Hello,

We build light robot arms and hire them out to workshops. For the next arm's joints we need a frameless ring motor stator: only the fixed, wound half. We make the housing, shaft and magnet rotor ourselves. We would take 3,000 a year, all one size.

Our servo drive has a 48 V bus and gives 17 A rms per phase continuously, and 50 A in peaks. We need 3 N m at 2,000 rpm all day, and 7 N m for three seconds when a hirer overloads the arm. The joint also creeps slowly past people, so it must turn smoothly.

The rotor is 67 mm across and 28 mm long, with 20 poles and magnets 2.5 mm thick. It must slide in from either end. We bond the stator into a 94 H8 housing bore, entering from one end. The housing takes away the motor's heat and runs at up to 70 °C. Please stay under 43 mm overall height and 750 g. The leads leave sideways through a notch 12 mm wide and must be at least 250 mm long. The drive reads a 10 kohm thermistor and cuts the power at 120 °C.

Hired arms have a hard life. They are knocked about in vans, they stand in grinding dust, and condensation forms in them overnight. Somebody will sooner or later pull on the leads, so allow for 100 N on the bundle.

This is a mid-priced arm. The stator has to last, but we can't pay aerospace prices. You are a small motor-winding firm, and we know your two limits: one costly tool for the core has to serve the whole size, and you have no people to wind by hand.

Regards

# The design

**What heat, voltage and the rotor fix**

1. **A 68 mm bore.** Around the 67 mm rotor this leaves an air gap of 0.5 mm. Everything else, resin included, stays outside 68 mm, except 0.03 mm of lacquer on the bore itself (not in the model yet), so the rotor enters from either end.

2. **18 teeth for 20 poles.** Cogging then repeats 180 times a turn, and the winding factor is 0.945. With 15 teeth it would repeat 60 times, at a factor of 0.866. With 24 it would repeat 120 times, with six more coils to wind. With 21 the magnetic pull on the rotor would be unbalanced.

3. **A 26 mm stack.** This uses nearly all of the 28 mm rotor. I estimate 0.195 N m per ampere rms, so 3 N m needs 3 / 0.195 = 15.4 A, which I rate at 15.5 A. A 20 mm stack would need 20 A, more than the drive gives continuously.

4. **18 turns a coil.** Three coils are in series, two such groups in parallel, and the phases in star. The back-EMF between lines at 2,000 rpm is 0.195 / 3 × 209 × √6 = 33 V peak. Under load I estimate 38 V. With 24 turns that becomes 51 V, over the bus.

5. **1.0 mm wire.** Six coils in series would need nine turns of 1.4 mm wire. Over a shoulder of R1.2 its outside would stretch by 0.7 / 1.9 = 37 %, which is harder on the enamel. The 1.0 mm wire stretches by 0.5 / 1.7 = 29 %.

**A slot too narrow to wind through**

6. **Single-tooth segments.** Smooth running wants a narrow slot opening, so it is 0.9 mm. The wire is 1.06 mm over its enamel and can't pass. A one-piece ring wound by needle would need an opening of about 3 mm, a quarter of the 11.9 mm tooth pitch. The needle would also need a lane between coils that now stand just over 1.1 mm apart. So each tooth is a separate segment, wound by machine in the open.

7. **Tooth and yoke.** The tooth is 5.5 mm wide, and I estimate 1.4 T in it. Half its flux turns each way into a yoke 3 mm thick at the joints: 1.4 × 2.75 / 3 = 1.3 T. At 7 N m a tooth at its crest takes about 23 N. Its root carries 23 × 9.3 / (26 × 5.5² / 6) = 1.6 MPa, so strength decides nothing here.

8. **Tongue, groove and weld.** A 1 mm sleeve round the segments would cut the yoke to 2 mm and raise it to 1.9 T. Instead, a 1.2 mm tongue locates each segment in the next. Laser welds join the end bands only, which are 16 of the 52 sheets. The weld lips lie 0.15 mm below the finished face, clear of the grinding wheel.

9. **Ground last.** Joint gaps and weld shrinkage would spoil a stamped fit. The sheets are stamped at 94.8 mm, and the potted ring is ground to 94 h7 with its bore on a mandrel. The middle 18 mm is ground to 93.8 mm, which leaves a 0.1 mm pocket for your adhesive. At 7 N m the bond there carries 149 N / 5,300 mm² = 0.03 MPa.

**Keeping the wire off the steel**

10. **Insulators at the tooth ends.** A moulded saddle rounds each end to R1.2. The coil lies in nested layers of 7, 6 and 5 turns between flanges 7.5 mm apart at the upper end. Wire wound at 45 N presses on a shoulder with 64 N, and each upper layer wedges the end turns aside with 64 / 2 × tan 30° = 18.5 N. Two layers make 37 N. I estimate 115 MPa at the root of a flange lug, against 160 MPa at break when cool. Wound segments must still prove the lugs through the 90 °C cure.

11. **Slot liners.** Polyester film faced with aramid paper, 0.18 mm thick, lines both flanks and laps the insulators by 0.8 mm. A moulded wall thick enough to fill would take winding room.

**Joining 36 wire ends without hand wiring**

12. **One ring board.** Cross-linking 18 coils by hand is slow work, which a mid-priced stator can't carry. Each wire end stands in a groove of its lower insulator and passes straight into a 1.4 mm hole, which forgives 0.2 mm of misplacement. The lower flanges are 4.4 mm high and carry the board about 0.25 mm clear of the coils.

**Dust, damp and a pull on the leads**

13. **Cast epoxy under vacuum.** Varnish would leave the board and wire ends exposed. Injection overmoulding would push on the wires and need a dearer tool. The resin forms a cap at each end, joined through the slots. The upper cap is 5 mm high, which leaves 0.8 mm over the coils. The lower one is 7.5 mm, for the board and leads. The tooth faces in the bore stay outside the resin, and bare steel would rust there overnight, so they are to get 0.03 mm of epoxy lacquer after grinding. The steel's end faces outside the caps are bare too and need it as well.

14. **Leads.** Three 1.5 mm² leads lie side by side in a glue-lined sleeve, whose first 3 mm are cast into the cap. The sleeve takes the bending at the resin's edge.

15. **Thermistor.** One 10 kohm bead is glued to a coil beside the exit. It follows slow warming only, so the drive's I²t limit must guard peaks and standstill.

**Making the pieces**

- Laminations: M400-50A, 0.5 mm. One progressive die with switched punches makes all three kinds. Sheet of 0.35 mm would lose less heat but needs 74 sheets a segment.
- Insulators: PPS-GF40, injection moulded, with 0.5° of draft.
- Liners: die cut, folded hot, self-adhesive.
- Coils: enamelled copper, wound on the tooth.
- Board: FR4, 1 mm, etched, drilled and routed.
- Potting: closed mould, caps drafted 1°. Gaskets seal on the steel outside the caps.
- Bought: thermistor, leads, sleeve and three marker bands.

**Assembly**

1. Stack each segment in the die, and sort the stacks by height.
2. Press on both insulators and stick in the liners.
3. Lay the wire's start in its groove, wind the coil and tuck in the finish.
4. Slide 18 segments together endwise round a mandrel, clamp and weld.
5. Glue on the thermistor. Fit the board and solder the wire ends.
6. Shrink the sleeve on the leads and solder them.
7. Test resistance, surge and insulation. This is the last chance to repair.
8. Pot, cure and grind, then lacquer the bore and the bare end faces.
9. Shrink on the markers and test again.

In service the stator is replaced whole.

**Check against the brief**

- 3 N m at 2,000 rpm, 48 V, 17 A: estimated 15.5 A and 38 V; to be tested.
- 7 N m for three seconds: estimated 8 N m at 45 A; to be tested. A coil then carries 22.5 A, or 28.6 A/mm², and warms by about 6 K/s. A phase held at its crest warms twice as fast, from 120 °C to about 155 °C in three seconds. That is all the class 155 liners and resin allow, so the I²t limit must cut it off by then. The speed up to which 48 V allows 7 N m has to be worked out.
- Heat at a 70 °C housing: to be tested. Copper loses 18 × 7.75² × 0.03 × 1.3 = 42 W hot, and iron an estimated 25 W. The wire runs at 9.9 A/mm², which only a well-bonded housing allows.
- Smooth running: to be tested.
- Rotor entry: met, 67.94 mm clear inside the lacquer.
- Housing: met. 94 h7 in 94 H8 leaves 0 to 0.089 mm. The caps are 90.2 and 91.5 mm across, and a 0.35 mm chamfer leads the steel in.
- Height: met, 38.5 mm, or 38.8 mm with the tallest stack.
- Mass: met by estimate, 650 g.
- Lead notch: met. The sleeve sweeps 11.2 mm as it goes from flat to round, which leaves 0.4 mm a side if the notch is centred 2.4 mm beside the exit's radius.
- Lead length: met, 300 mm.
- Thermistor: 10 kohm, met. The cut comes at 120 °C only if your drive uses the bead's curve, B3434; please confirm.
- 100 N on the leads: 22 MPa in the copper; solder and sleeve to be tested.
- Knocks, dust and damp: the winding is enclosed, the lacquer still to be added; to be tested. The lacquer takes 0.03 mm of the 0.5 mm air gap and has to pass a condensation test before release.
- One core tool, no hand winding: met.
- Mid price: not costed. Quotes for 3,000 a year, which means 54,000 coils, are needed before release.

Two weak spots remain. The insulators' pegs are only 0.1 mm tight, so the coil is what finally holds them. At the weld notches the mould seals on a land only 0.55 mm wide; if a trial casting leaks there, the notches must become shallower.

design.py (build123d, millimetres) builds the pieces and their assembly, and ends with product, the parts list, where each made piece names the folder of its shop programs. Its other words: bodies: what moves as one, the first standing still; joins: how the copies of a body hold; joints: a tree, each at 0 in the pose drawn; flexible: thin and springy; cables: drawn only; order: each copy with the way it comes from, and how far; show: about six seconds of the product at work; part_of: the larger machine; in_place: wound, tied or threaded where it sits; yearly: how many are made in a year; spec: the ratings, loads, sizes and flows of such a product.

FILE: design.py
"""Potted stator of a frameless torque motor, 94 x 26: 18 wound tooth segments, 48 V, 3 N m at 2,000 rpm."""

import functools
from math import copysign, cos, radians, sin, sqrt, tan

from build123d import *


# Core. A segment's pieces are drawn about the motor's axis, with the tooth along +X.
TEETH = 18
TOOTH_ANGLE = 360 / TEETH
HALF = TOOTH_ANGLE / 2
BLANK_D = 94.8  # all sheets as stamped; after welding and potting, one formed wheel grinds bands, waist and chamfer, with the bore on a mandrel
OUTER_D = 94  # the two end bands: mounting face 94 h7 for a housing bore 94 H8
WAIST_D = 93.8  # the middle band leaves a gap for retaining compound
RIM_CHAMFER = 0.35  # leads the stator into its housing
BORE_D = 68  # for a 20-pole rotor of 67, with magnets 2.5 thick
SHEET = 0.5
END_SHEETS = 8
CORE_SHEETS = 36
SHEETS = CORE_SHEETS + 2 * END_SHEETS
STACK = SHEETS * SHEET
STACK_UNDER, STACK_OVER = 0.2, 0.3  # the die gauges the strip and adds or drops a core sheet; a ring takes stacks sorted to 0.05
SLOT_OPENING = 0.9
TOOTH_W = 5.5
YOKE_X = 43.3  # flat back of the slot, for a yoke of 3 at the joints
TIP_X = 35.3  # where the tooth widens into its tip
TIP_SLOPE = 14
ROOT_R = 0.3
TONGUE_AT, TONGUE_D, TONGUE_PLAY = 45.1, 1.2, 0.04
WELD_LIP, NOTCH_W, NOTCH_DEEP = 0.5, 0.7, 0.7  # a relief notch beside each weld lip
LIP_SINK, LIP_R = 0.15, 0.25  # the two lips of a joint fuse into one round bead, below the ground face
LOCK_D, LOCK_H, LOCK_PRESS = 1.0, 0.25, 0.02  # half-sheared interlocks
LOCKS = [(39.3, 0), (44.5, 0)]  # the outer one stays under the upper cap
PEG_HOLE_D = 1.2
PEGS = [(36.7, 0), (42, 0)]

# Winding
BUS_VOLTS, RATED_AMPS = 48, 15.5  # 0.195 N m for each A rms; the rated point needs 38 V of the bus
WIRE_D, WIRE_PITCH = 1.0, 1.06  # bare copper; over its grade 1 enamel of class 180
LANES, LAYERS = 7, 3  # 7 + 6 + 5 = 18 turns, each layer in the grooves of the one below
NEST = 0.92  # from layer to layer
LINER_T, LINER_R = 0.18, 0.2
LINER_BACK, LINER_FRONT = 4.7, 2.6
LINER_LAP = 0.8  # past the steel at both ends, along the insulators' feet
LINER_L = STACK + 2 * LINER_LAP
LINED_W, SADDLE_H, SADDLE_R = 5.9, 1.3, 1.2  # what the wire is wound over; it presses the liners' ends in over the shoulders
OUTER_LANE_X = 42.6
INNER_LANE_X = OUTER_LANE_X - (LANES - 1) * WIRE_PITCH
WINDOW_PLAY = 0.04  # at each flange
WINDOW = (INNER_LANE_X - WIRE_PITCH / 2 - WINDOW_PLAY, OUTER_LANE_X + WIRE_PITCH / 2 + WINDOW_PLAY)
BUILD = WIRE_D + (LAYERS - 1) * NEST
CROSS_BUILD = WIRE_D + (LAYERS - 1) * WIRE_PITCH  # on the side where the turns change lanes
START = (35.7, -3.95)  # both wire ends stand in grooves of the lower insulator, and go straight on through the board
FINISH = (43.4, LINED_W / 2 + CROSS_BUILD - WIRE_D / 2)
TUCK_FROM, TUCK_TO, KINK_R = 1.3, 2.8, 1.5  # the winder lays the finish up its groove's ramp, cuts it and tucks it in
TAIL_OUT = 0.6  # past the board; the wire is stripped and tinned only from the board on

# Insulators
FLANGE_W, FLANGE_R = 9, 0.3  # the lower flanges' width, and the fillet at every root
FLANGE_BACKS = (35.35, 44)  # of the lower inner and outer flange
LUG_BACKS, LUG_SPAN, LUG_GAP, LUG_R = (34.6, 44.3), 5.9, 2.1, 0.9  # each upper flange is two stout lugs with resin between them, so that no wide, thin skin lies over it
LUG_Y = (LUG_SPAN / 2 - LUG_R + LUG_GAP / 2) / 2  # the middle of a lug's flat back
UPPER_FLANGE_H, LOWER_FLANGE_H = 3.4, 4.4  # the lower ones carry the board clear of the coils
FOOT_H = LINER_LAP + STACK_UNDER  # the flanges' ledges clear the liners' ends, on a short stack too
LEAD_STEP_Y, LEAD_STEP_H = 1.2, 2.3  # part of the lower outer flange is only as high as the first layer needs: the sleeve passes over it
GROOVE_W, GROOVE_CHEEK, GROOVE_BACK, POST_R = 1.1, 0.85, 0.5, 0.95
PEG_SHEETS, PEG_PRESS, PEG_LEAD = 3, 0.1, 0.2  # six-sided pegs, whose corners crush in the round holes; then the coil holds the insulator
PEG_L = PEG_SHEETS * SHEET
MOULD_DRAFT = 0.5
GATE_W, GATE_MARK = 0.8, 0.1  # at the back of each foot; what the trimmed gate leaves standing

# Potting. It and the board, the sleeve and the leads are drawn with the lead exit along +X.
EXIT_ANGLE = 20
LOWER_CAP_D, LOWER_CAP_H = 91.5, 7.5
UPPER_CAP_D, UPPER_CAP_H = 90.2, 5
CAP_DRAFT, CAP_EDGE_R = 1, 0.3
FILM, REACH_IN = 0.02, 0.1  # the winding's room in the resin: round the wire, and into its neighbours
CORE_Z, CORE_TOP = LOWER_CAP_H, LOWER_CAP_H + STACK
HEIGHT = CORE_TOP + UPPER_CAP_H
TOOTH_ANGLES = [HALF + k * TOOTH_ANGLE for k in range(TEETH)]

# Ring board
BOARD_OD, BOARD_ID, BOARD_T = 90, 69.4, 1.0
BOARD_Z = CORE_Z - LOWER_FLANGE_H - BOARD_T
BOARD_NOTCH_X, BOARD_NOTCH_W, BOARD_NOTCH_R = 41.4, 8.7, 0.5  # the sleeve lies in it
TAIL_HOLE_D = 1.4  # all 36 wire ends enter at once, each up to 0.2 off its place
LEAD_HOLE_D, LEAD_HOLE_X = 1.5, 37.8  # plated, from each lead's land to its ring
VENT_D, VENT_AT = 1.5, 39.8  # air and resin pass the board over each slot but the one at the lead exit

# Leads
LEAD_D, CONDUCTOR_D, LEAD_PITCH = 2.5, 1.4, 2.55  # 1.5 mm2, the strands drawn as one wire; side by side in the resin
ROOT_Y, LEAD_Z = 3.7, 2.9  # the middle lead in the resin, clear of the wire ends
LEAD_START_X = BOARD_NOTCH_X + 1  # the bare strands dip from there to the board's underside
FANNED_W, FANNED_T = 2.2, 0.85  # the strands lie fanned flat on their land
SENSOR_LEAD_D, SENSOR_RISE = 0.8, 1.4  # 0.14 mm2; the pair lies in the groove between two phase leads
BEAD_D, BEAD_L, BEAD_X, BEAD_ANGLE = 1.8, 3.6, 36.9, 38  # thermistor, on a lower corner of the first coil
BED_W = 5.4  # its bed of glue, from coil to coil; glue is drawn as a hollow in the resin
SLEEVE_D, SLEEVE_WALL, SLEEVE_Z = 6.4, 0.4, 3.5
SLEEVE_START, SLEEVE_FLAT = 42.6, 48  # its first 3 are cast into the cap, and the mould seals on the next 2
SLEEVE_ROUND, SLEEVE_END = 59, 75
SLEEVE_ROOT_W, SLEEVE_ROOT_H, SLEEVE_ROOT_R, SLEEVE_ROOT_Z = 8.5, 3.9, 1.6, 3.2
EASE = [(0, 0), (0.25, 0.18), (0.5, 0.5), (0.75, 0.82), (1, 1)]  # the bundle's changes of shape: share of the way, share of the change
LAY_R, SENSOR_LAY_R, LAY_TWIST = 1.5, 2.35, 120  # the bundle's lay inside the sleeve
MARKER_L, MARKER_WALL = 12.5, 0.15
STRIP_L = 6


def turned(point, angle):
    """A point in the plane, turned about the motor's axis."""
    x, y, a = point[0], point[1], radians(angle)
    return (x * cos(a) - y * sin(a), x * sin(a) + y * cos(a))


def by_joint(radius, distance, side=1):
    """The point at that radius which lies so far inside a segment's joint face."""
    return turned((sqrt(radius**2 - distance**2), -side * distance), side * HALF)


def tip_corner(side=1):
    """Where the sloping back of the tooth tip meets the slot opening."""
    slope, h = tan(radians(TIP_SLOPE)), radians(HALF)
    run = (TIP_X * sin(h) - TOOTH_W / 2 * cos(h) - SLOT_OPENING / 2) / (slope * sin(h) + cos(h))
    return (TIP_X - slope * run, side * (TOOTH_W / 2 + run))


def tooth_sketch(outer_d, notched=False, jointed=True):
    """The T of one lamination: yoke, tooth and tip."""
    outer, bore = outer_d / 2, BORE_D / 2
    with BuildSketch() as tooth:
        with BuildLine():
            for side in (1, -1):
                Polyline(by_joint(bore, SLOT_OPENING / 2, side), tip_corner(side), (TIP_X, side * TOOTH_W / 2), (YOKE_X, side * TOOTH_W / 2),
                         (YOKE_X, side * YOKE_X * tan(radians(HALF))), by_joint(outer, 0, side))
            ThreePointArc(by_joint(outer, 0, 1), (outer, 0), by_joint(outer, 0, -1))
            ThreePointArc(by_joint(bore, SLOT_OPENING / 2, 1), (bore, 0), by_joint(bore, SLOT_OPENING / 2, -1))
        make_face()
        fillet([v for v in tooth.vertices() if abs(abs(v.Y) - TOOTH_W / 2) < 1e-6], ROOT_R)
        if jointed:
            with Locations(by_joint(TONGUE_AT, 0, 1)):
                Circle(TONGUE_D / 2)
            with Locations(by_joint(TONGUE_AT, 0, -1)):
                Circle((TONGUE_D + TONGUE_PLAY) / 2, mode=Mode.SUBTRACT)
        if notched:
            for side in (1, -1):
                with Locations(Rot(0, 0, side * HALF)):
                    with Locations((OUTER_D / 2, -side * (WELD_LIP + NOTCH_W / 2))):
                        RectangleRounded(2 * NOTCH_DEEP, NOTCH_W, SHEET / 2, mode=Mode.SUBTRACT)
                    with Locations((OUTER_D / 2 - LIP_SINK, 0)):
                        Rectangle(NOTCH_DEEP, 2 * WELD_LIP + NOTCH_W, align=(Align.MIN, Align.CENTER), mode=Mode.SUBTRACT)
                lip = turned((OUTER_D / 2 - LIP_SINK, -side * WELD_LIP), side * HALF)
                fillet(tooth.vertices().sort_by_distance((*lip, 0))[0], LIP_R)
    return tooth.sketch


def lamination(outer_d, at_end, pierced=False):
    """One sheet of a segment. Those at the ends have weld notches, and holes for the insulators' pegs."""
    outline = tooth_sketch(outer_d, notched=at_end)
    with BuildPart() as sheet:
        extrude(outline, amount=SHEET, dir=(0, 0, 1))
        with BuildSketch():
            with Locations(*LOCKS):
                Circle(LOCK_D / 2)
        extrude(amount=SHEET if pierced else LOCK_H, mode=Mode.SUBTRACT)
        if not pierced:
            with BuildSketch(Plane.XY.offset(SHEET)):
                with Locations(*LOCKS):
                    Circle((LOCK_D + LOCK_PRESS) / 2)
            extrude(amount=LOCK_H)
        if at_end:
            with Locations(*PEGS):
                Hole(PEG_HOLE_D / 2)
    return sheet.part


def make_core_lamination():
    return lamination(WAIST_D, at_end=False)


def make_end_lamination():
    return lamination(OUTER_D, at_end=True)


def make_cover_lamination():
    """Pierced where the others are half-sheared: it takes the last pegs and leaves the stack's top flat."""
    sheet, rim = lamination(OUTER_D, at_end=True, pierced=True), OUTER_D / 2
    with BuildPart() as cover:
        add(sheet)
        with BuildSketch(Plane.XZ):
            Polygon((rim + RIM_CHAMFER, SHEET - 2 * RIM_CHAMFER), (rim + RIM_CHAMFER, SHEET + RIM_CHAMFER), (rim - 2 * RIM_CHAMFER, SHEET + RIM_CHAMFER), align=None)
        revolve(axis=Axis.Z, mode=Mode.SUBTRACT)
    return cover.part


def saddle(bed_from):
    """The first layer's bed. Its shoulders run out into the tooth's flanks under the liners, and the flanges' root fillets follow them round."""
    start, length = bed_from - FLANGE_R, WINDOW[1] - bed_from + 2 * FLANGE_R
    with BuildPart() as bed:
        with BuildSketch(Plane.YZ.offset(start)):
            RectangleRounded(LINED_W - 2 * LINER_T, 2 * SADDLE_H, SADDLE_R)
        extrude(amount=length)
        with BuildSketch(Plane.YZ.offset(start), Plane.YZ.offset(WINDOW[1] + FILM)):  # the flanges' roots
            Rectangle(LINED_W + 2 * FLANGE_R, 2 * (SADDLE_H + 2 * FLANGE_R))
        extrude(amount=FLANGE_R - FILM)
        fillet([edge for face in bed.faces() for wire in face.inner_wires() for edge in wire.edges()], FLANGE_R)
        with Locations((start, 0, 0)):
            Box(length, TOOTH_W, 2 * SADDLE_H, align=(Align.MIN, Align.CENTER, Align.MIN), mode=Mode.INTERSECT)
    return bed.part


def coil_former(height, inner_face, bed_from, backs, width):
    """Saddle, both flanges on their feet, and two pegs of an insulator, which stands on the stack's end face at z = 0.
    The feet are flush with tooth and yoke, so that the liners lap them; the flanges stand out over the liners' ends."""
    left, bed = (Align.MIN, Align.CENTER), saddle(bed_from)
    with BuildPart() as former:
        with BuildSketch():
            with Locations((backs[0], 0)):
                Rectangle(bed_from - backs[0], TOOTH_W, align=left)
            with Locations((WINDOW[1], 0)):
                Rectangle(YOKE_X - WINDOW[1], TOOTH_W, align=left)
            with Locations((YOKE_X, 0)):
                Rectangle(backs[1] - YOKE_X, width, align=left)
        extrude(amount=FOOT_H)
        add(bed)
        for back, face in zip(backs, (inner_face, WINDOW[1])):
            with BuildSketch(Plane.XY.offset(FOOT_H)):
                with Locations(((back + face) / 2, 0)):
                    Rectangle(abs(back - face), width)
            extrude(amount=height - FOOT_H, taper=MOULD_DRAFT)
        with BuildSketch():
            with Locations(*PEGS):
                RegularPolygon((PEG_HOLE_D + PEG_PRESS) / 2, 6)
        extrude(amount=-PEG_L)
        chamfer(former.edges().group_by(Axis.Z)[0], PEG_LEAD)
    return former.part


@functools.cache
def make_upper_insulator():
    """Only the first layer bears on its lugs, with 37 N each at their roots."""
    former = coil_former(UPPER_FLANGE_H, WINDOW[0], WINDOW[0], LUG_BACKS, LUG_SPAN)
    with BuildPart() as insulator:
        add(former)
        with BuildSketch():
            with Locations(*[(back, 0) for back in LUG_BACKS]):
                Rectangle(2 * (LUG_BACKS[1] - WINDOW[1] + FLANGE_R), LUG_GAP)
        extrude(amount=UPPER_FLANGE_H, taper=-MOULD_DRAFT, mode=Mode.SUBTRACT)
        with BuildSketch():  # the four outer corners are rounded
            with Locations((sum(LUG_BACKS) / 2, 0)):
                Rectangle(LUG_BACKS[1] - LUG_BACKS[0] + LUG_R, LUG_SPAN + LUG_R)
                RectangleRounded(LUG_BACKS[1] - LUG_BACKS[0] + 2 * FILM, LUG_SPAN + 2 * FILM, LUG_R, mode=Mode.SUBTRACT)
        extrude(amount=UPPER_FLANGE_H, mode=Mode.SUBTRACT)
    return insulator.part


LOWER_INNER_FACE = WINDOW[0] + WIRE_PITCH / 2  # no turn passes the lead end in the innermost lane
LANE_STEP_FACE = WINDOW[0] + WIRE_PITCH
POST_BACK = GROOVE_W / 2 + GROOVE_BACK


def post_sketch(tail, face, inboard):
    """The post round one wire end's groove, from the flange's face backward, with its wall on the flange's side. The lower insulator is fitted upside down."""
    back, side = tail[0] + copysign(POST_BACK, tail[0] - face), copysign(1, -tail[1])
    with BuildSketch() as plan:
        with Locations(((face + back) / 2, -tail[1] + side * (GROOVE_CHEEK - inboard) / 2)):
            Rectangle(abs(back - face), inboard + GROOVE_W + GROOVE_CHEEK)
        fillet([v for v in plan.vertices() if abs(v.X - back) < 1e-6], POST_R)
    return plan.sketch


def post(plan):
    """A post, from the foot's top to the board."""
    parting = Plane.XY.offset(FOOT_H)
    with BuildPart() as upright:
        with BuildSketch(parting):
            add(plan)
        extrude(amount=LOWER_FLANGE_H - FOOT_H)
        draft(upright.faces().sort_by(Axis.Z)[1:-1], parting, MOULD_DRAFT)
    return upright.part


@functools.cache
def make_lower_insulator():
    """The lead end's insulator. The turns shut the start into a groove of its inner flange, and the finish is tucked into one of the outer."""
    former = coil_former(LOWER_FLANGE_H, LOWER_INNER_FACE, LANE_STEP_FACE, FLANGE_BACKS, FLANGE_W)
    posts = [post(post_sketch(START, LOWER_INNER_FACE, GROOVE_BACK)), post(post_sketch(FINISH, WINDOW[1], GROOVE_CHEEK))]
    foot, floor = post_sketch(FINISH, YOKE_X, GROOVE_CHEEK), FINISH[0] + GROOVE_W / 2
    with BuildPart() as insulator:
        add(former)
        with Locations((WINDOW[1], -LEAD_STEP_Y, LEAD_STEP_H)):
            Box(FLANGE_W, FLANGE_W, LOWER_FLANGE_H, align=(Align.MIN,) * 3, mode=Mode.SUBTRACT)
        with BuildSketch(Plane.YZ.offset(WINDOW[0])):  # a step fills the empty lane: it carries the second layer's last turn round both shoulders, and braces the flange
            RectangleRounded(LINED_W + 2 * NEST, 2 * (SADDLE_H + NEST), SADDLE_R + NEST)
            with Locations((0, FOOT_H)):
                Rectangle(FLANGE_W, LOWER_FLANGE_H, align=(Align.CENTER, Align.MIN), mode=Mode.INTERSECT)
        extrude(amount=LANE_STEP_FACE - WINDOW[0])
        extrude(foot, amount=FOOT_H)
        add(posts)
        with BuildSketch():
            with Locations((START[0] + GROOVE_W / 2, -START[1])):
                SlotCenterToCenter(GROOVE_W, GROOVE_W)
        extrude(amount=LOWER_FLANGE_H, mode=Mode.SUBTRACT)
        with BuildSketch(Plane.XZ.offset(FINISH[1])):
            Polygon((OUTER_LANE_X, FOOT_H), (YOKE_X, FOOT_H), (floor, TUCK_TO - GROOVE_W / 2), (floor, LOWER_FLANGE_H), (OUTER_LANE_X, LOWER_FLANGE_H), align=None)
        extrude(amount=GROOVE_W / 2, both=True, mode=Mode.SUBTRACT)
    return insulator.part


def liner_path():
    """Corners of the liner's outside: along the yoke, the tooth and the back of the tip."""
    slope = radians(TIP_SLOPE)
    return [(YOKE_X, TOOTH_W / 2 + LINER_BACK), (YOKE_X, TOOTH_W / 2), (TIP_X, TOOTH_W / 2),
            (TIP_X - LINER_FRONT * sin(slope), TOOTH_W / 2 + LINER_FRONT * cos(slope))]


LINER_SIDES = (Pos(0, 0, -LINER_LAP), Pos(0, 0, STACK + LINER_LAP) * Rot(180, 0, 0))


@functools.cache
def make_slot_liner():
    """A folded channel of insulating sheet, self-adhesive on its back."""
    # Its ends, which the first layer lays onto the saddles' shoulders, are drawn straight
    with BuildPart() as liner:
        with BuildSketch():
            with BuildLine():
                FilletPolyline(*liner_path(), radius=LINER_R + LINER_T)
                offset(amount=LINER_T, side=Side.RIGHT, closed=True)
            make_face()
        extrude(amount=LINER_L, dir=(0, 0, 1))
    return liner.part


TAIL_DEPTH = LOWER_FLANGE_H + BOARD_T + TAIL_OUT


def coil_corners():
    """The wire's middle line as (corner, bend radius), from start to finish; the stack stands on z = 0.
    The layers run outward, inward and outward. They change lanes on the way down, each in its own third of the stack."""
    x = lambda lane: INNER_LANE_X + lane * WIRE_PITCH
    bed = lambda layer: WIRE_D / 2 + layer * NEST
    down = lambda layer: LINED_W / 2 + WIRE_D / 2 + layer * WIRE_PITCH
    level = lambda layer: STACK * layer / LAYERS

    def end_turn(lane, layer, face, way):
        ys = (-LINED_W / 2 - bed(layer), down(layer))[::way]
        return [((x(lane), y, face + way * (SADDLE_H + bed(layer))), SADDLE_R + bed(layer)) for y in ys]

    def lane_change(lane, layer, to_lane, to_layer):
        if to_layer == layer:
            points = [(x(lane), down(layer), level(layer + 1)), (x(to_lane), down(layer), level(layer))]
        else:
            points = [(x(lane), down(layer), level(to_layer + 0.5)), (x(lane), down(to_layer), level(to_layer)),
                      (x(lane), down(to_layer), level(layer + 0.5)), (x(to_lane), down(to_layer), level(layer))]
        return [(point, KINK_R) for point in points]

    turns = [(layer / 2 + k, layer) for layer in range(LAYERS) for k in range(LANES - layer)[::(-1) ** layer]]
    path = [((*START, -TAIL_DEPTH), 0), ((*START, 0), KINK_R), ((x(0), -down(0), level(1)), KINK_R)]
    for turn, following in zip(turns, turns[1:]):
        path += end_turn(*turn, STACK, 1) + lane_change(*turn, *following) + end_turn(*following, 0, -1)
    path += end_turn(*turns[-1], STACK, 1) + lane_change(*turns[-1], LANES - 1, LAYERS - 1)
    return path + [((OUTER_LANE_X, FINISH[1], -TUCK_FROM), KINK_R), ((*FINISH, -TUCK_TO), KINK_R), ((*FINISH, -TAIL_DEPTH), 0)]


def coil_bends():
    """Each bend of the wire: where it begins, its middle, where it ends, the headings before and after, and its radius."""
    corners, bends = [(Vector(p), radius) for p, radius in coil_corners()], []
    for (before, _), (corner, radius), (after, _) in zip(corners, corners[1:], corners[2:]):
        way_in, way_out = (corner - before).normalized(), (after - corner).normalized()
        half = radians(way_in.get_angle(way_out)) / 2
        middle = corner + (way_out - way_in).normalized() * (radius / cos(half) - radius)
        bends.append((corner - way_in * radius * tan(half), middle, corner + way_out * radius * tan(half), way_in, way_out, radius))
    return bends


def make_coil():
    """18 turns of enamelled wire, wound at 45 N; its two ends are its terminals."""
    corners, bends = coil_corners(), coil_bends()
    start = here = Vector(corners[0][0])
    with BuildPart() as coil:
        with BuildLine() as path:
            for begin, middle, end, *_ in bends:
                if (begin - here).length > 1e-6:
                    Line(here, begin)
                ThreePointArc(begin, middle, end)
                here = end
            Line(here, corners[-1][0])
        with BuildSketch(Plane(start, z_dir=bends[0][3])):
            Circle(WIRE_D / 2)
        sweep(path=path.wire(), clean=False)
    return coil.part


TAILS = (START, FINISH)
LEAD_YS = {"U": ROOT_Y - LEAD_PITCH, "V": ROOT_Y, "W": ROOT_Y + LEAD_PITCH}
VENTS = [turned((VENT_AT, 0), angle + HALF) for angle in TOOTH_ANGLES[:-1]]


def make_ring_board():
    """Links the coils: three in series, two such groups to a phase, the phases in star."""
    with BuildPart() as board:
        with BuildSketch():
            Circle(BOARD_OD / 2)
            Circle(BOARD_ID / 2, mode=Mode.SUBTRACT)
            with Locations((BOARD_NOTCH_X, ROOT_Y)):
                RectangleRounded(BOARD_OD - BOARD_ID, BOARD_NOTCH_W, BOARD_NOTCH_R, align=(Align.MIN, Align.CENTER), mode=Mode.SUBTRACT)
        extrude(amount=BOARD_T)
        with Locations(*[turned(tail, angle) for angle in TOOTH_ANGLES for tail in TAILS]):
            Hole(TAIL_HOLE_D / 2)
        with Locations(*[(LEAD_HOLE_X, y) for y in LEAD_YS.values()]):
            Hole(LEAD_HOLE_D / 2)
        with Locations(*VENTS):
            Hole(VENT_D / 2)
    return board.part


def make_thermistor():
    """Epoxy bead along +X; its two leads leave the flat end."""
    with BuildPart() as bead:
        with BuildSketch(Plane.YZ):
            Circle(BEAD_D / 2)
        extrude(amount=BEAD_L)
        fillet(bead.edges().filter_by(GeomType.CIRCLE).sort_by(Axis.X)[0], BEAD_D / 3)
    return bead.part


BEAD_REACH = SADDLE_R + BUILD + BEAD_D / 2
BEAD_PLACE = Rot(0, 0, HALF) * Pos(BEAD_X, SADDLE_R - LINED_W / 2 - BEAD_REACH * cos(radians(BEAD_ANGLE)), CORE_Z - SADDLE_H + SADDLE_R - BEAD_REACH * sin(radians(BEAD_ANGLE)))
SENSOR_OFFSETS = (-SENSOR_LEAD_D / 2 - FILM, SENSOR_LEAD_D / 2 + FILM)


def winding_room():
    """What one tooth's coil, liners and insulators take up in the resin, with the stack on z = 0."""
    # The resin that soaks in between the turns is not drawn
    up_y, down_y, end_h, corner = -LINED_W / 2 - BUILD - FILM, LINED_W / 2 + CROSS_BUILD + FILM, SADDLE_H + BUILD + FILM, SADDLE_R + BUILD + FILM
    (_, back_y), _, _, (lip_x, lip_y) = liner_path()
    upper, lower, liner = make_upper_insulator(), make_lower_insulator(), make_slot_liner()
    with BuildPart() as room:
        for start, end, less in ((LOWER_INNER_FACE - REACH_IN, WINDOW[1] + REACH_IN, NEST), (LOWER_INNER_FACE + WIRE_PITCH / 2, WINDOW[1] - WIRE_PITCH / 2, 0)):
            with BuildSketch(Plane.YZ.offset(start)):
                with Locations(((up_y + down_y) / 2, STACK / 2)):
                    RectangleRounded(down_y - up_y - 2 * less, STACK + 2 * (end_h - less), corner - less)
            extrude(amount=end - start)
        with BuildSketch(Plane.YZ.offset(WINDOW[0] - REACH_IN)):  # the innermost lane
            with Locations((0, STACK / 2)):
                RectangleRounded(LINED_W + 2 * WIRE_PITCH, STACK + 2 * (SADDLE_H + WIRE_PITCH), SADDLE_R + WIRE_PITCH)
        extrude(amount=WIRE_PITCH)
        with BuildSketch(Plane.XY.offset(-FOOT_H - REACH_IN)):  # the liners, and the turns that climb a layer
            lined = [(YOKE_X + REACH_IN, lip_y + REACH_IN), (lip_x + REACH_IN / 2, lip_y + REACH_IN), (TIP_X - REACH_IN / 2, TOOTH_W / 2), (LOWER_INNER_FACE, TOOTH_W / 2 - FLANGE_R)]
            Polygon(*lined, *[(x, -y) for x, y in lined[::-1]], align=None)
            with Locations((YOKE_X + REACH_IN, 0)):
                Rectangle(LINER_T + REACH_IN, 2 * back_y, align=(Align.MAX, Align.CENTER))
                Rectangle(YOKE_X + REACH_IN - LOWER_INNER_FACE, down_y, align=(Align.MAX, Align.MIN))
        extrude(amount=STACK + 2 * (FOOT_H + REACH_IN))
        with BuildSketch(Plane.XY.offset(-LOWER_FLANGE_H - REACH_IN)):  # the lead end down to the board, and the wire ends' grooves
            with Locations((LOWER_INNER_FACE - REACH_IN, up_y - REACH_IN)):
                Rectangle(WINDOW[1] - LOWER_INNER_FACE + 2 * REACH_IN, down_y - up_y + 2 * REACH_IN, align=(Align.MIN, Align.MIN))
            with Locations(*TAILS):
                Rectangle(GROOVE_W + 2 * REACH_IN, GROOVE_W + 2 * REACH_IN)
        extrude(amount=LOWER_FLANGE_H)
        with Locations(*[(*tail, -TAIL_DEPTH) for tail in TAILS]):  # with their solder
            Cylinder(TAIL_HOLE_D / 2, TAIL_OUT + REACH_IN, align=(Align.CENTER, Align.CENTER, Align.MIN))
            Cylinder(WIRE_D / 2, TAIL_DEPTH - TUCK_TO, align=(Align.CENTER, Align.CENTER, Align.MIN))
        with Locations((LUG_BACKS[1], LUG_Y, STACK + FOOT_H / 2), (FINISH[0] + POST_BACK, FINISH[1], -FOOT_H / 2)):  # the gate marks
            Box(2 * GATE_MARK, GATE_W + 2 * GATE_MARK, FOOT_H + 2 * GATE_MARK)
        with Locations(*LINER_SIDES):
            add(liner)
        with Locations((0, 0, STACK)):
            add(upper)
        add(lower, rotation=(180, 0, 0))
    return room.part


def potting_outside():
    """The room of the closed mould, short of the steel bands: both caps, and the slots between them."""
    lean, bore, slots = tan(radians(CAP_DRAFT)), BORE_D / 2, YOKE_X + 1
    with BuildPart() as outside:
        with BuildSketch(Plane.XZ) as profile:
            Polygon((bore + lean * LOWER_CAP_H, 0), (LOWER_CAP_D / 2 - lean * LOWER_CAP_H, 0), (LOWER_CAP_D / 2, CORE_Z), (slots, CORE_Z), (slots, CORE_TOP),
                    (UPPER_CAP_D / 2, CORE_TOP), (UPPER_CAP_D / 2 - lean * UPPER_CAP_H, HEIGHT), (bore + lean * UPPER_CAP_H, HEIGHT), (bore, CORE_TOP), (bore, CORE_Z), align=None)
            levels = profile.vertices().group_by(Axis.Y)
            fillet(levels[0] + levels[-1], CAP_EDGE_R)
        revolve(axis=Axis.Z)
    return outside.part


def sleeve_section(along, change, wall=0):
    """The sleeve on its way from flat (0) to round (1), less a wall."""
    mix = lambda flat, round_, share=change: flat + (round_ - flat) * share
    with BuildSketch(Plane.YZ.offset(mix(SLEEVE_FLAT, SLEEVE_ROUND, along))) as section:
        with Locations((mix(ROOT_Y, 0), mix(SLEEVE_ROOT_Z, SLEEVE_Z))):
            if change < 1:
                RectangleRounded(mix(SLEEVE_ROOT_W, SLEEVE_D) - 2 * wall, mix(SLEEVE_ROOT_H, SLEEVE_D, sqrt(change)) - 2 * wall, mix(SLEEVE_ROOT_R, SLEEVE_D / 2) - wall)
            else:
                Circle(SLEEVE_D / 2 - wall)
    return section.sketch


def potted_parts():
    """All that stands in the potting mould: the core, not yet ground, with windings, board, thermistor and the sleeved lead ends."""
    tooth, room, root = tooth_sketch(BLANK_D, jointed=False), winding_room(), sleeve_section(0, 0)
    with BuildPart() as core:
        with BuildSketch(Plane.XY.offset(CORE_Z)):
            with PolarLocations(0, TEETH, start_angle=HALF):
                add(tooth)
        extrude(amount=STACK)
    with BuildPart() as board:
        with BuildSketch(Plane.XY.offset(BOARD_Z)):
            Circle(BOARD_OD / 2)
            Circle(BOARD_ID / 2, mode=Mode.SUBTRACT)
            with Locations(*VENTS):
                Circle(VENT_D / 2, mode=Mode.SUBTRACT)
        extrude(amount=BOARD_T)
    with BuildPart() as leads:
        extrude(root, amount=BOARD_NOTCH_X - REACH_IN - SLEEVE_FLAT)
        with Locations(*[(LEAD_HOLE_X - LEAD_HOLE_D / 2, y, BOARD_Z - FANNED_T) for y in LEAD_YS.values()]):  # stripped ends, with their solder
            Box(SLEEVE_START - LEAD_HOLE_X + LEAD_HOLE_D / 2, FANNED_W, FANNED_T + REACH_IN, align=(Align.MIN, Align.CENTER, Align.MIN))
    with BuildPart() as sensor:  # in its bed of glue
        with Locations((-REACH_IN, 0, BOARD_Z + BOARD_T - REACH_IN - BEAD_PLACE.position.Z)):
            Box(SLEEVE_START - BEAD_X + 2 * REACH_IN, BED_W, BEAD_PLACE.position.Z + BEAD_D / 2 - BOARD_Z - BOARD_T + 2 * REACH_IN, align=(Align.MIN, Align.CENTER, Align.MIN))
    return [core.part, *[Rot(0, 0, angle) * Pos(0, 0, CORE_Z) * room for angle in TOOTH_ANGLES], board.part, leads.part, BEAD_PLACE * sensor.part]


def make_potting():
    """One casting: two caps joined by a bar through each slot, which shows in the bore as a dark line."""
    outside, inside = potting_outside(), potted_parts()
    with BuildPart() as potting:
        add(outside)
        add(inside, mode=Mode.SUBTRACT)
    return potting.part


def make_exit_sleeve():
    """Glue-lined shrink tube: flat where it is cast into the cap with the leads side by side, round further out."""
    outside, inside = ([sleeve_section(*step, wall) for step in EASE] for wall in (0, SLEEVE_WALL))
    with BuildPart() as sleeve:
        for sections, mode in ((outside, Mode.ADD), (inside, Mode.SUBTRACT)):
            extrude(sections[0], amount=SLEEVE_START - SLEEVE_FLAT, mode=mode)
            loft(sections, ruled=True, mode=mode)
            extrude(sections[-1], amount=SLEEVE_END - SLEEVE_ROUND, mode=mode)
        chamfer(sleeve.faces().sort_by(Axis.X)[-1].outer_wire().edges(), SLEEVE_WALL * 0.75)
    return sleeve.part


def make_marker_band():
    with BuildPart() as band:
        with BuildSketch():
            Circle(LEAD_D / 2 + MARKER_WALL)
            Circle(LEAD_D / 2, mode=Mode.SUBTRACT)
        extrude(amount=MARKER_L)
    return band.part


# The leads beyond the sleeve: points up to the marker band, the band's start and heading, and points after it.
# They are 300 long as sold, and end 120 from the cap here
LEAD_RUNS = {
    "U": dict(finish="#b5141c plastic", lay=150, before=[(85, 2.2, 4.2)], band=((93.5, 2.5, 4.2), (1, -0.12, 0.17)), after=[(117, -1.2, 10.2), (131, -4.8, 18.2), (147, -9, 26), (162, -13, 29)]),
    "V": dict(finish="#2467b0 plastic", lay=270, before=[(87, -1.3, 4.6)], band=((96.3, -3.3, 3.7), (1, -0.27, 0.02)), after=[(118.4, -9.2, 5.8), (127.4, -11.3, 9.2), (145, -16, 15), (162, -21, 17)]),
    "W": dict(finish="black plastic", lay=30, before=[(87, 0.1, 2), (98, -0.2, 2.4)], band=((107.5, -1.3, 3.7), (1, -0.21, 0.15)), after=[(132, -7, 9.2), (147, -11, 14), (163, -15, 17)]),
}
SENSOR_LAYS, SENSOR_BESIDE = (101, 79), ((2.7, -0.6), (1.9, -0.95))  # in the sleeve; behind the black lead
STATOR = Rot(0, 0, EXIT_ANGLE)


def in_sleeve(y, z, radius, angle):
    """A lead from its place in the sleeve's flat root, gathering into the round bundle, which then twists; as (point, heading or None)."""
    out, (lay_y, lay_z) = (1, 0, 0), turned((radius, 0), angle)
    gather = [(SLEEVE_FLAT + (SLEEVE_ROUND - SLEEVE_FLAT) * along, y + (lay_y - y) * change,
               z + (SLEEVE_Z - SLEEVE_ROOT_Z) * change + (lay_z + SLEEVE_ROOT_Z - z) * sqrt(change)) for along, change in EASE]
    twist = [Vector(SLEEVE_ROUND + (SLEEVE_END - SLEEVE_ROUND) * along, *turned((radius, 0), angle - LAY_TWIST * change)) + (0, 0, SLEEVE_Z) for along, change in EASE[1:]]
    points = [(SLEEVE_START, y, z), *gather, *twist]
    return [(p, out if k in (0, 1, len(gather), len(points) - 1) else None) for k, p in enumerate(points)]


def free_run(phase):
    """A phase lead from the sleeve to its end, as (point, heading or None)."""
    run = LEAD_RUNS[phase]
    start, heading = Vector(run["band"][0]), Vector(run["band"][1]).normalized()
    return [(Vector(p), None) for p in run["before"]] + [(start, heading), (start + heading * MARKER_L, heading)] + [(Vector(p), None) for p in run["after"]]


def cable(d, finish, points):
    """An entry of "cables" from (point, heading) pairs; a heading left open follows the neighbours."""
    spots, through = [Vector(p) for p, _ in points], []
    for k, (spot, (_, heading)) in enumerate(zip(spots, points)):
        heading = Vector(heading) if heading is not None else spots[min(k + 1, len(spots) - 1)] - spots[max(k - 1, 0)]
        through.append(["stator", *([round(c, 3) for c in v.rotate(Axis.Z, EXIT_ANGLE)] for v in (spot, heading.normalized()))])
    return {"d": d, "finish": finish, "through": through}


def phase_cables(phase):
    """The insulated lead, its stripped end on the board's pad, and its stripped and tinned free end."""
    y, run, out = LEAD_YS[phase], free_run(phase), (1, 0, 0)
    end, heading = run[-1][0], (run[-1][0] - run[-2][0]).normalized()
    lead = [((LEAD_START_X, y, LEAD_Z), out), *in_sleeve(y, LEAD_Z, LAY_R, LEAD_RUNS[phase]["lay"])[1:], *run]
    on_pad = [*[((x, y, BOARD_Z - FANNED_T / 2), out) for x in (LEAD_HOLE_X, BOARD_NOTCH_X)], ((SLEEVE_START, y, LEAD_Z), out)]
    return [cable(LEAD_D, LEAD_RUNS[phase]["finish"], lead), cable(FANNED_T, "tin", on_pad), cable(CONDUCTOR_D, "tin", [(end, heading), (end + heading * STRIP_L, heading)])]


def sensor_cable(k):
    """One of the thermistor's two leads: from the bead straight into the sleeve, then behind the black lead."""
    bead = ((BEAD_PLACE * Pos(BEAD_L, SENSOR_OFFSETS[k], 0)).position, (*turned((1, 0), HALF), 0))
    sleeved = in_sleeve(ROOT_Y - LEAD_PITCH / 2 + SENSOR_OFFSETS[k], LEAD_Z + SENSOR_RISE, SENSOR_LAY_R, SENSOR_LAYS[k])
    beside = Vector(0, *SENSOR_BESIDE[k])
    return cable(SENSOR_LEAD_D, "white plastic", [bead, *sleeved, *[(p + beside, way) for p, way in free_run("W")]])


SEGMENTS = [STATOR * Rot(0, 0, angle) * Pos(0, 0, CORE_Z) for angle in TOOTH_ANGLES]
END_LEVELS = [*range(END_SHEETS), *range(SHEETS - END_SHEETS, SHEETS - 1)]
CORE_LEVELS = range(END_SHEETS, SHEETS - END_SHEETS)
FLIP = Rot(180, 0, 0)

if __name__ == "__main__":
    core_lamination, end_lamination, cover_lamination = make_core_lamination(), make_end_lamination(), make_cover_lamination()
    upper_insulator, lower_insulator, slot_liner = make_upper_insulator(), make_lower_insulator(), make_slot_liner()
    coil, marker_band = make_coil(), make_marker_band()
    assembly = Compound(children=[
        *[segment * Pos(0, 0, level * SHEET) * end_lamination for segment in SEGMENTS for level in END_LEVELS],  # End lamination
        *[segment * Pos(0, 0, level * SHEET) * core_lamination for segment in SEGMENTS for level in CORE_LEVELS],  # Core lamination
        *[segment * Pos(0, 0, STACK - SHEET) * cover_lamination for segment in SEGMENTS],  # Cover lamination
        *[segment * Pos(0, 0, STACK) * upper_insulator for segment in SEGMENTS],  # Upper insulator
        *[segment * FLIP * lower_insulator for segment in SEGMENTS],  # Lower insulator
        *[segment * side * slot_liner for segment in SEGMENTS for side in LINER_SIDES],  # Slot liner
        *[segment * coil for segment in SEGMENTS],  # Coil
        STATOR * Pos(0, 0, BOARD_Z) * make_ring_board(),  # Ring board-1
        STATOR * BEAD_PLACE * make_thermistor(),  # Thermistor-1
        STATOR * make_potting(),  # Potting-1
        STATOR * make_exit_sleeve(),  # Exit sleeve-1
        *[STATOR * Plane(run["band"][0], z_dir=run["band"][1]).location * marker_band for run in LEAD_RUNS.values()],  # Marker band
    ])


def stack_of(k):
    """The laminations of segment k (from 0), from the bottom up."""
    ends = [f"End lamination-{k * len(END_LEVELS) + i + 1}" for i in range(len(END_LEVELS))]
    middle = [f"Core lamination-{k * CORE_SHEETS + i + 1}" for i in range(CORE_SHEETS)]
    return ends[:END_SHEETS] + middle + ends[END_SHEETS:] + [f"Cover lamination-{k + 1}"]


def pair(name, k):
    return [f"{name}-{2 * k + 1}", f"{name}-{2 * k + 2}"]


def segment_joins(k):
    stack, beside = stack_of(k), stack_of((k + 1) % TEETH)
    return [
        *[[below, above, "press"] for below, above in zip(stack, stack[1:])],  # interlocks
        *[[stack[level], beside[level], "weld"] for level in (*END_LEVELS, SHEETS - 1)],  # pulsed laser weld along the lips, without filler
        *[[f"Upper insulator-{k + 1}", sheet, "press"] for sheet in stack[-PEG_SHEETS:]],
        *[[f"Lower insulator-{k + 1}", sheet, "press"] for sheet in stack[:PEG_SHEETS]],
        *[[liner, stack[SHEETS // 2], "glue"] for liner in pair("Slot liner", k)],  # its adhesive back holds on the whole stack
        [f"Coil-{k + 1}", "Ring board-1", "solder"],  # both wire ends, from the board's far side
        ["Potting-1", f"Coil-{k + 1}", "overmould"],  # it also bonds to the core, liners and insulators
    ]


def segment_steps(k):
    stack, liners, angle = stack_of(k), pair("Slot liner", k), EXIT_ANGLE + TOOTH_ANGLES[k]
    return {"group": f"segment {k + 1}", "steps": [
        {"put": stack[:1]},
        *[{"put": [sheet], "from": [0, 0, 1], "travel": 2} for sheet in stack[1:]],  # in truth one die with switched punches blanks and stacks all three kinds
        {"put": [f"Upper insulator-{k + 1}"], "from": [0, 0, 1], "travel": 5},
        {"put": [f"Lower insulator-{k + 1}"], "from": [0, 0, -1], "travel": 5},
        *[{"put": [liner], "from": [*turned((0, side), angle), 0], "travel": 8} for liner, side in zip(liners, (1, -1))],
        {"put": [f"Coil-{k + 1}"], "in_place": "wound"},
    ]}


product = {
    "name": "Potted stator of a frameless torque motor 94 x 26",
    "yearly": 3000,
    "part_of": "robot joint",
    "pieces": {
        "End lamination": {"folder": "end_lamination", "material": "electrical steel M400-50A", "finish": "steel"},
        "Core lamination": {"folder": "core_lamination", "material": "electrical steel M400-50A", "finish": "steel"},
        "Cover lamination": {"folder": "cover_lamination", "material": "electrical steel M400-50A", "finish": "steel"},
        "Upper insulator": {"folder": "upper_insulator", "material": "PPS-GF40", "finish": "black plastic"},
        "Lower insulator": {"folder": "lower_insulator", "material": "PPS-GF40", "finish": "black plastic"},
        "Slot liner": {"folder": "slot_liner", "material": "PET", "finish": "#e9e1c6 plastic"},  # the polyester film is faced with aramid paper (NMN, class F)
        "Coil": {"folder": "coil", "material": "copper", "finish": "copper", "flexible": True},
        "Ring board": {"folder": "ring_board", "material": "FR4", "finish": "green plastic"},
        "Potting": {"folder": "potting", "material": "cast epoxy", "finish": "#262625 plastic"},  # filled potting resin of class 155, poured under vacuum and cured at 90 C
        "Thermistor": {"bought": "NTC bead thermistor 10 kohm B3434 with two leads", "finish": "black plastic", "material": "epoxy", "grams": 0.05},
        "Exit sleeve": {"bought": "glue-lined heat-shrink tube 9/3 x 33, polyolefin", "finish": "black rubber", "material": "polyolefin", "grams": 0.3},  # shrunk on the leads, as are the bands; both are drawn at their shrunk size
        "Marker band": {"bought": "heat-shrink marker sleeve 3.2/1.6 x 12.5, polyolefin", "finish": "#e8e0cc plastic", "material": "polyolefin", "grams": 0.02},
    },
    "bodies": {"stator": []},
    "joints": [],  # nothing moves: the rotor, which turns endlessly about Z in the bore, is a separate part on the joint's own shaft
    "joins": [join for k in range(TEETH) for join in segment_joins(k)] + [["Thermistor-1", "Coil-1", "glue"]] + [["Potting-1", copy, "overmould"] for copy in ("Thermistor-1", "Ring board-1", "Exit sleeve-1")],
    # Supply: the buyer's servo drive on a 48 V bus; in each phase 15.5 A rms for 3 N m, and 45 A for 8 N m, five seconds at most.
    # The drive holds the fuse, the current limit and the stop circuit; the housing earths the core and takes its heat, about 70 W.
    # U (red), V (blue), W (black): 1.5 mm2 from the drive to pads J1.1, J1.2 and J1.3 of the ring board, and on through the coils to the star ring.
    # Thermistor: two white leads of 0.14 mm2 to the drive's temperature input (3 V through 10 kohm), which cuts the power at 120 C.
    # The bead follows the winding's slow warming; peaks and standstill are guarded by the drive's I2t limit on each phase.
    "cables": [c for phase in LEAD_RUNS for c in phase_cables(phase)] + [sensor_cable(k) for k in (0, 1)],
    "order": [
        *[segment_steps(k) for k in range(TEETH)],
        {"put": ["@segment 1"]},
        *[{"put": [f"@segment {k + 1}"], "from": [0, 0, 1], "travel": 40} for k in range(1, TEETH)],  # then the ring is clamped on a mandrel and welded
        {"put": ["Thermistor-1"], "from": [0, 0, -1], "travel": 10},
        {"put": ["Ring board-1"], "from": [0, 0, -1], "travel": 10},  # then the wire ends are soldered
        {"put": ["Exit sleeve-1"], "from": [*turned((1, 0), EXIT_ANGLE), 0], "travel": 40},  # shrunk on the leads first; then these are soldered, and the winding is tested
        {"put": ["Potting-1"], "in_place": "poured"},  # then the outside is ground, with the leads tied back along the mandrel
        *[{"put": [f"Marker band-{k + 1}"], "from": list(Vector(run["band"][1]).rotate(Axis.Z, EXIT_ANGLE)), "travel": 30} for k, run in enumerate(LEAD_RUNS.values())],
    ],
    "show": [],
    "spec": {"grams": 650, "volts": BUS_VOLTS},
}
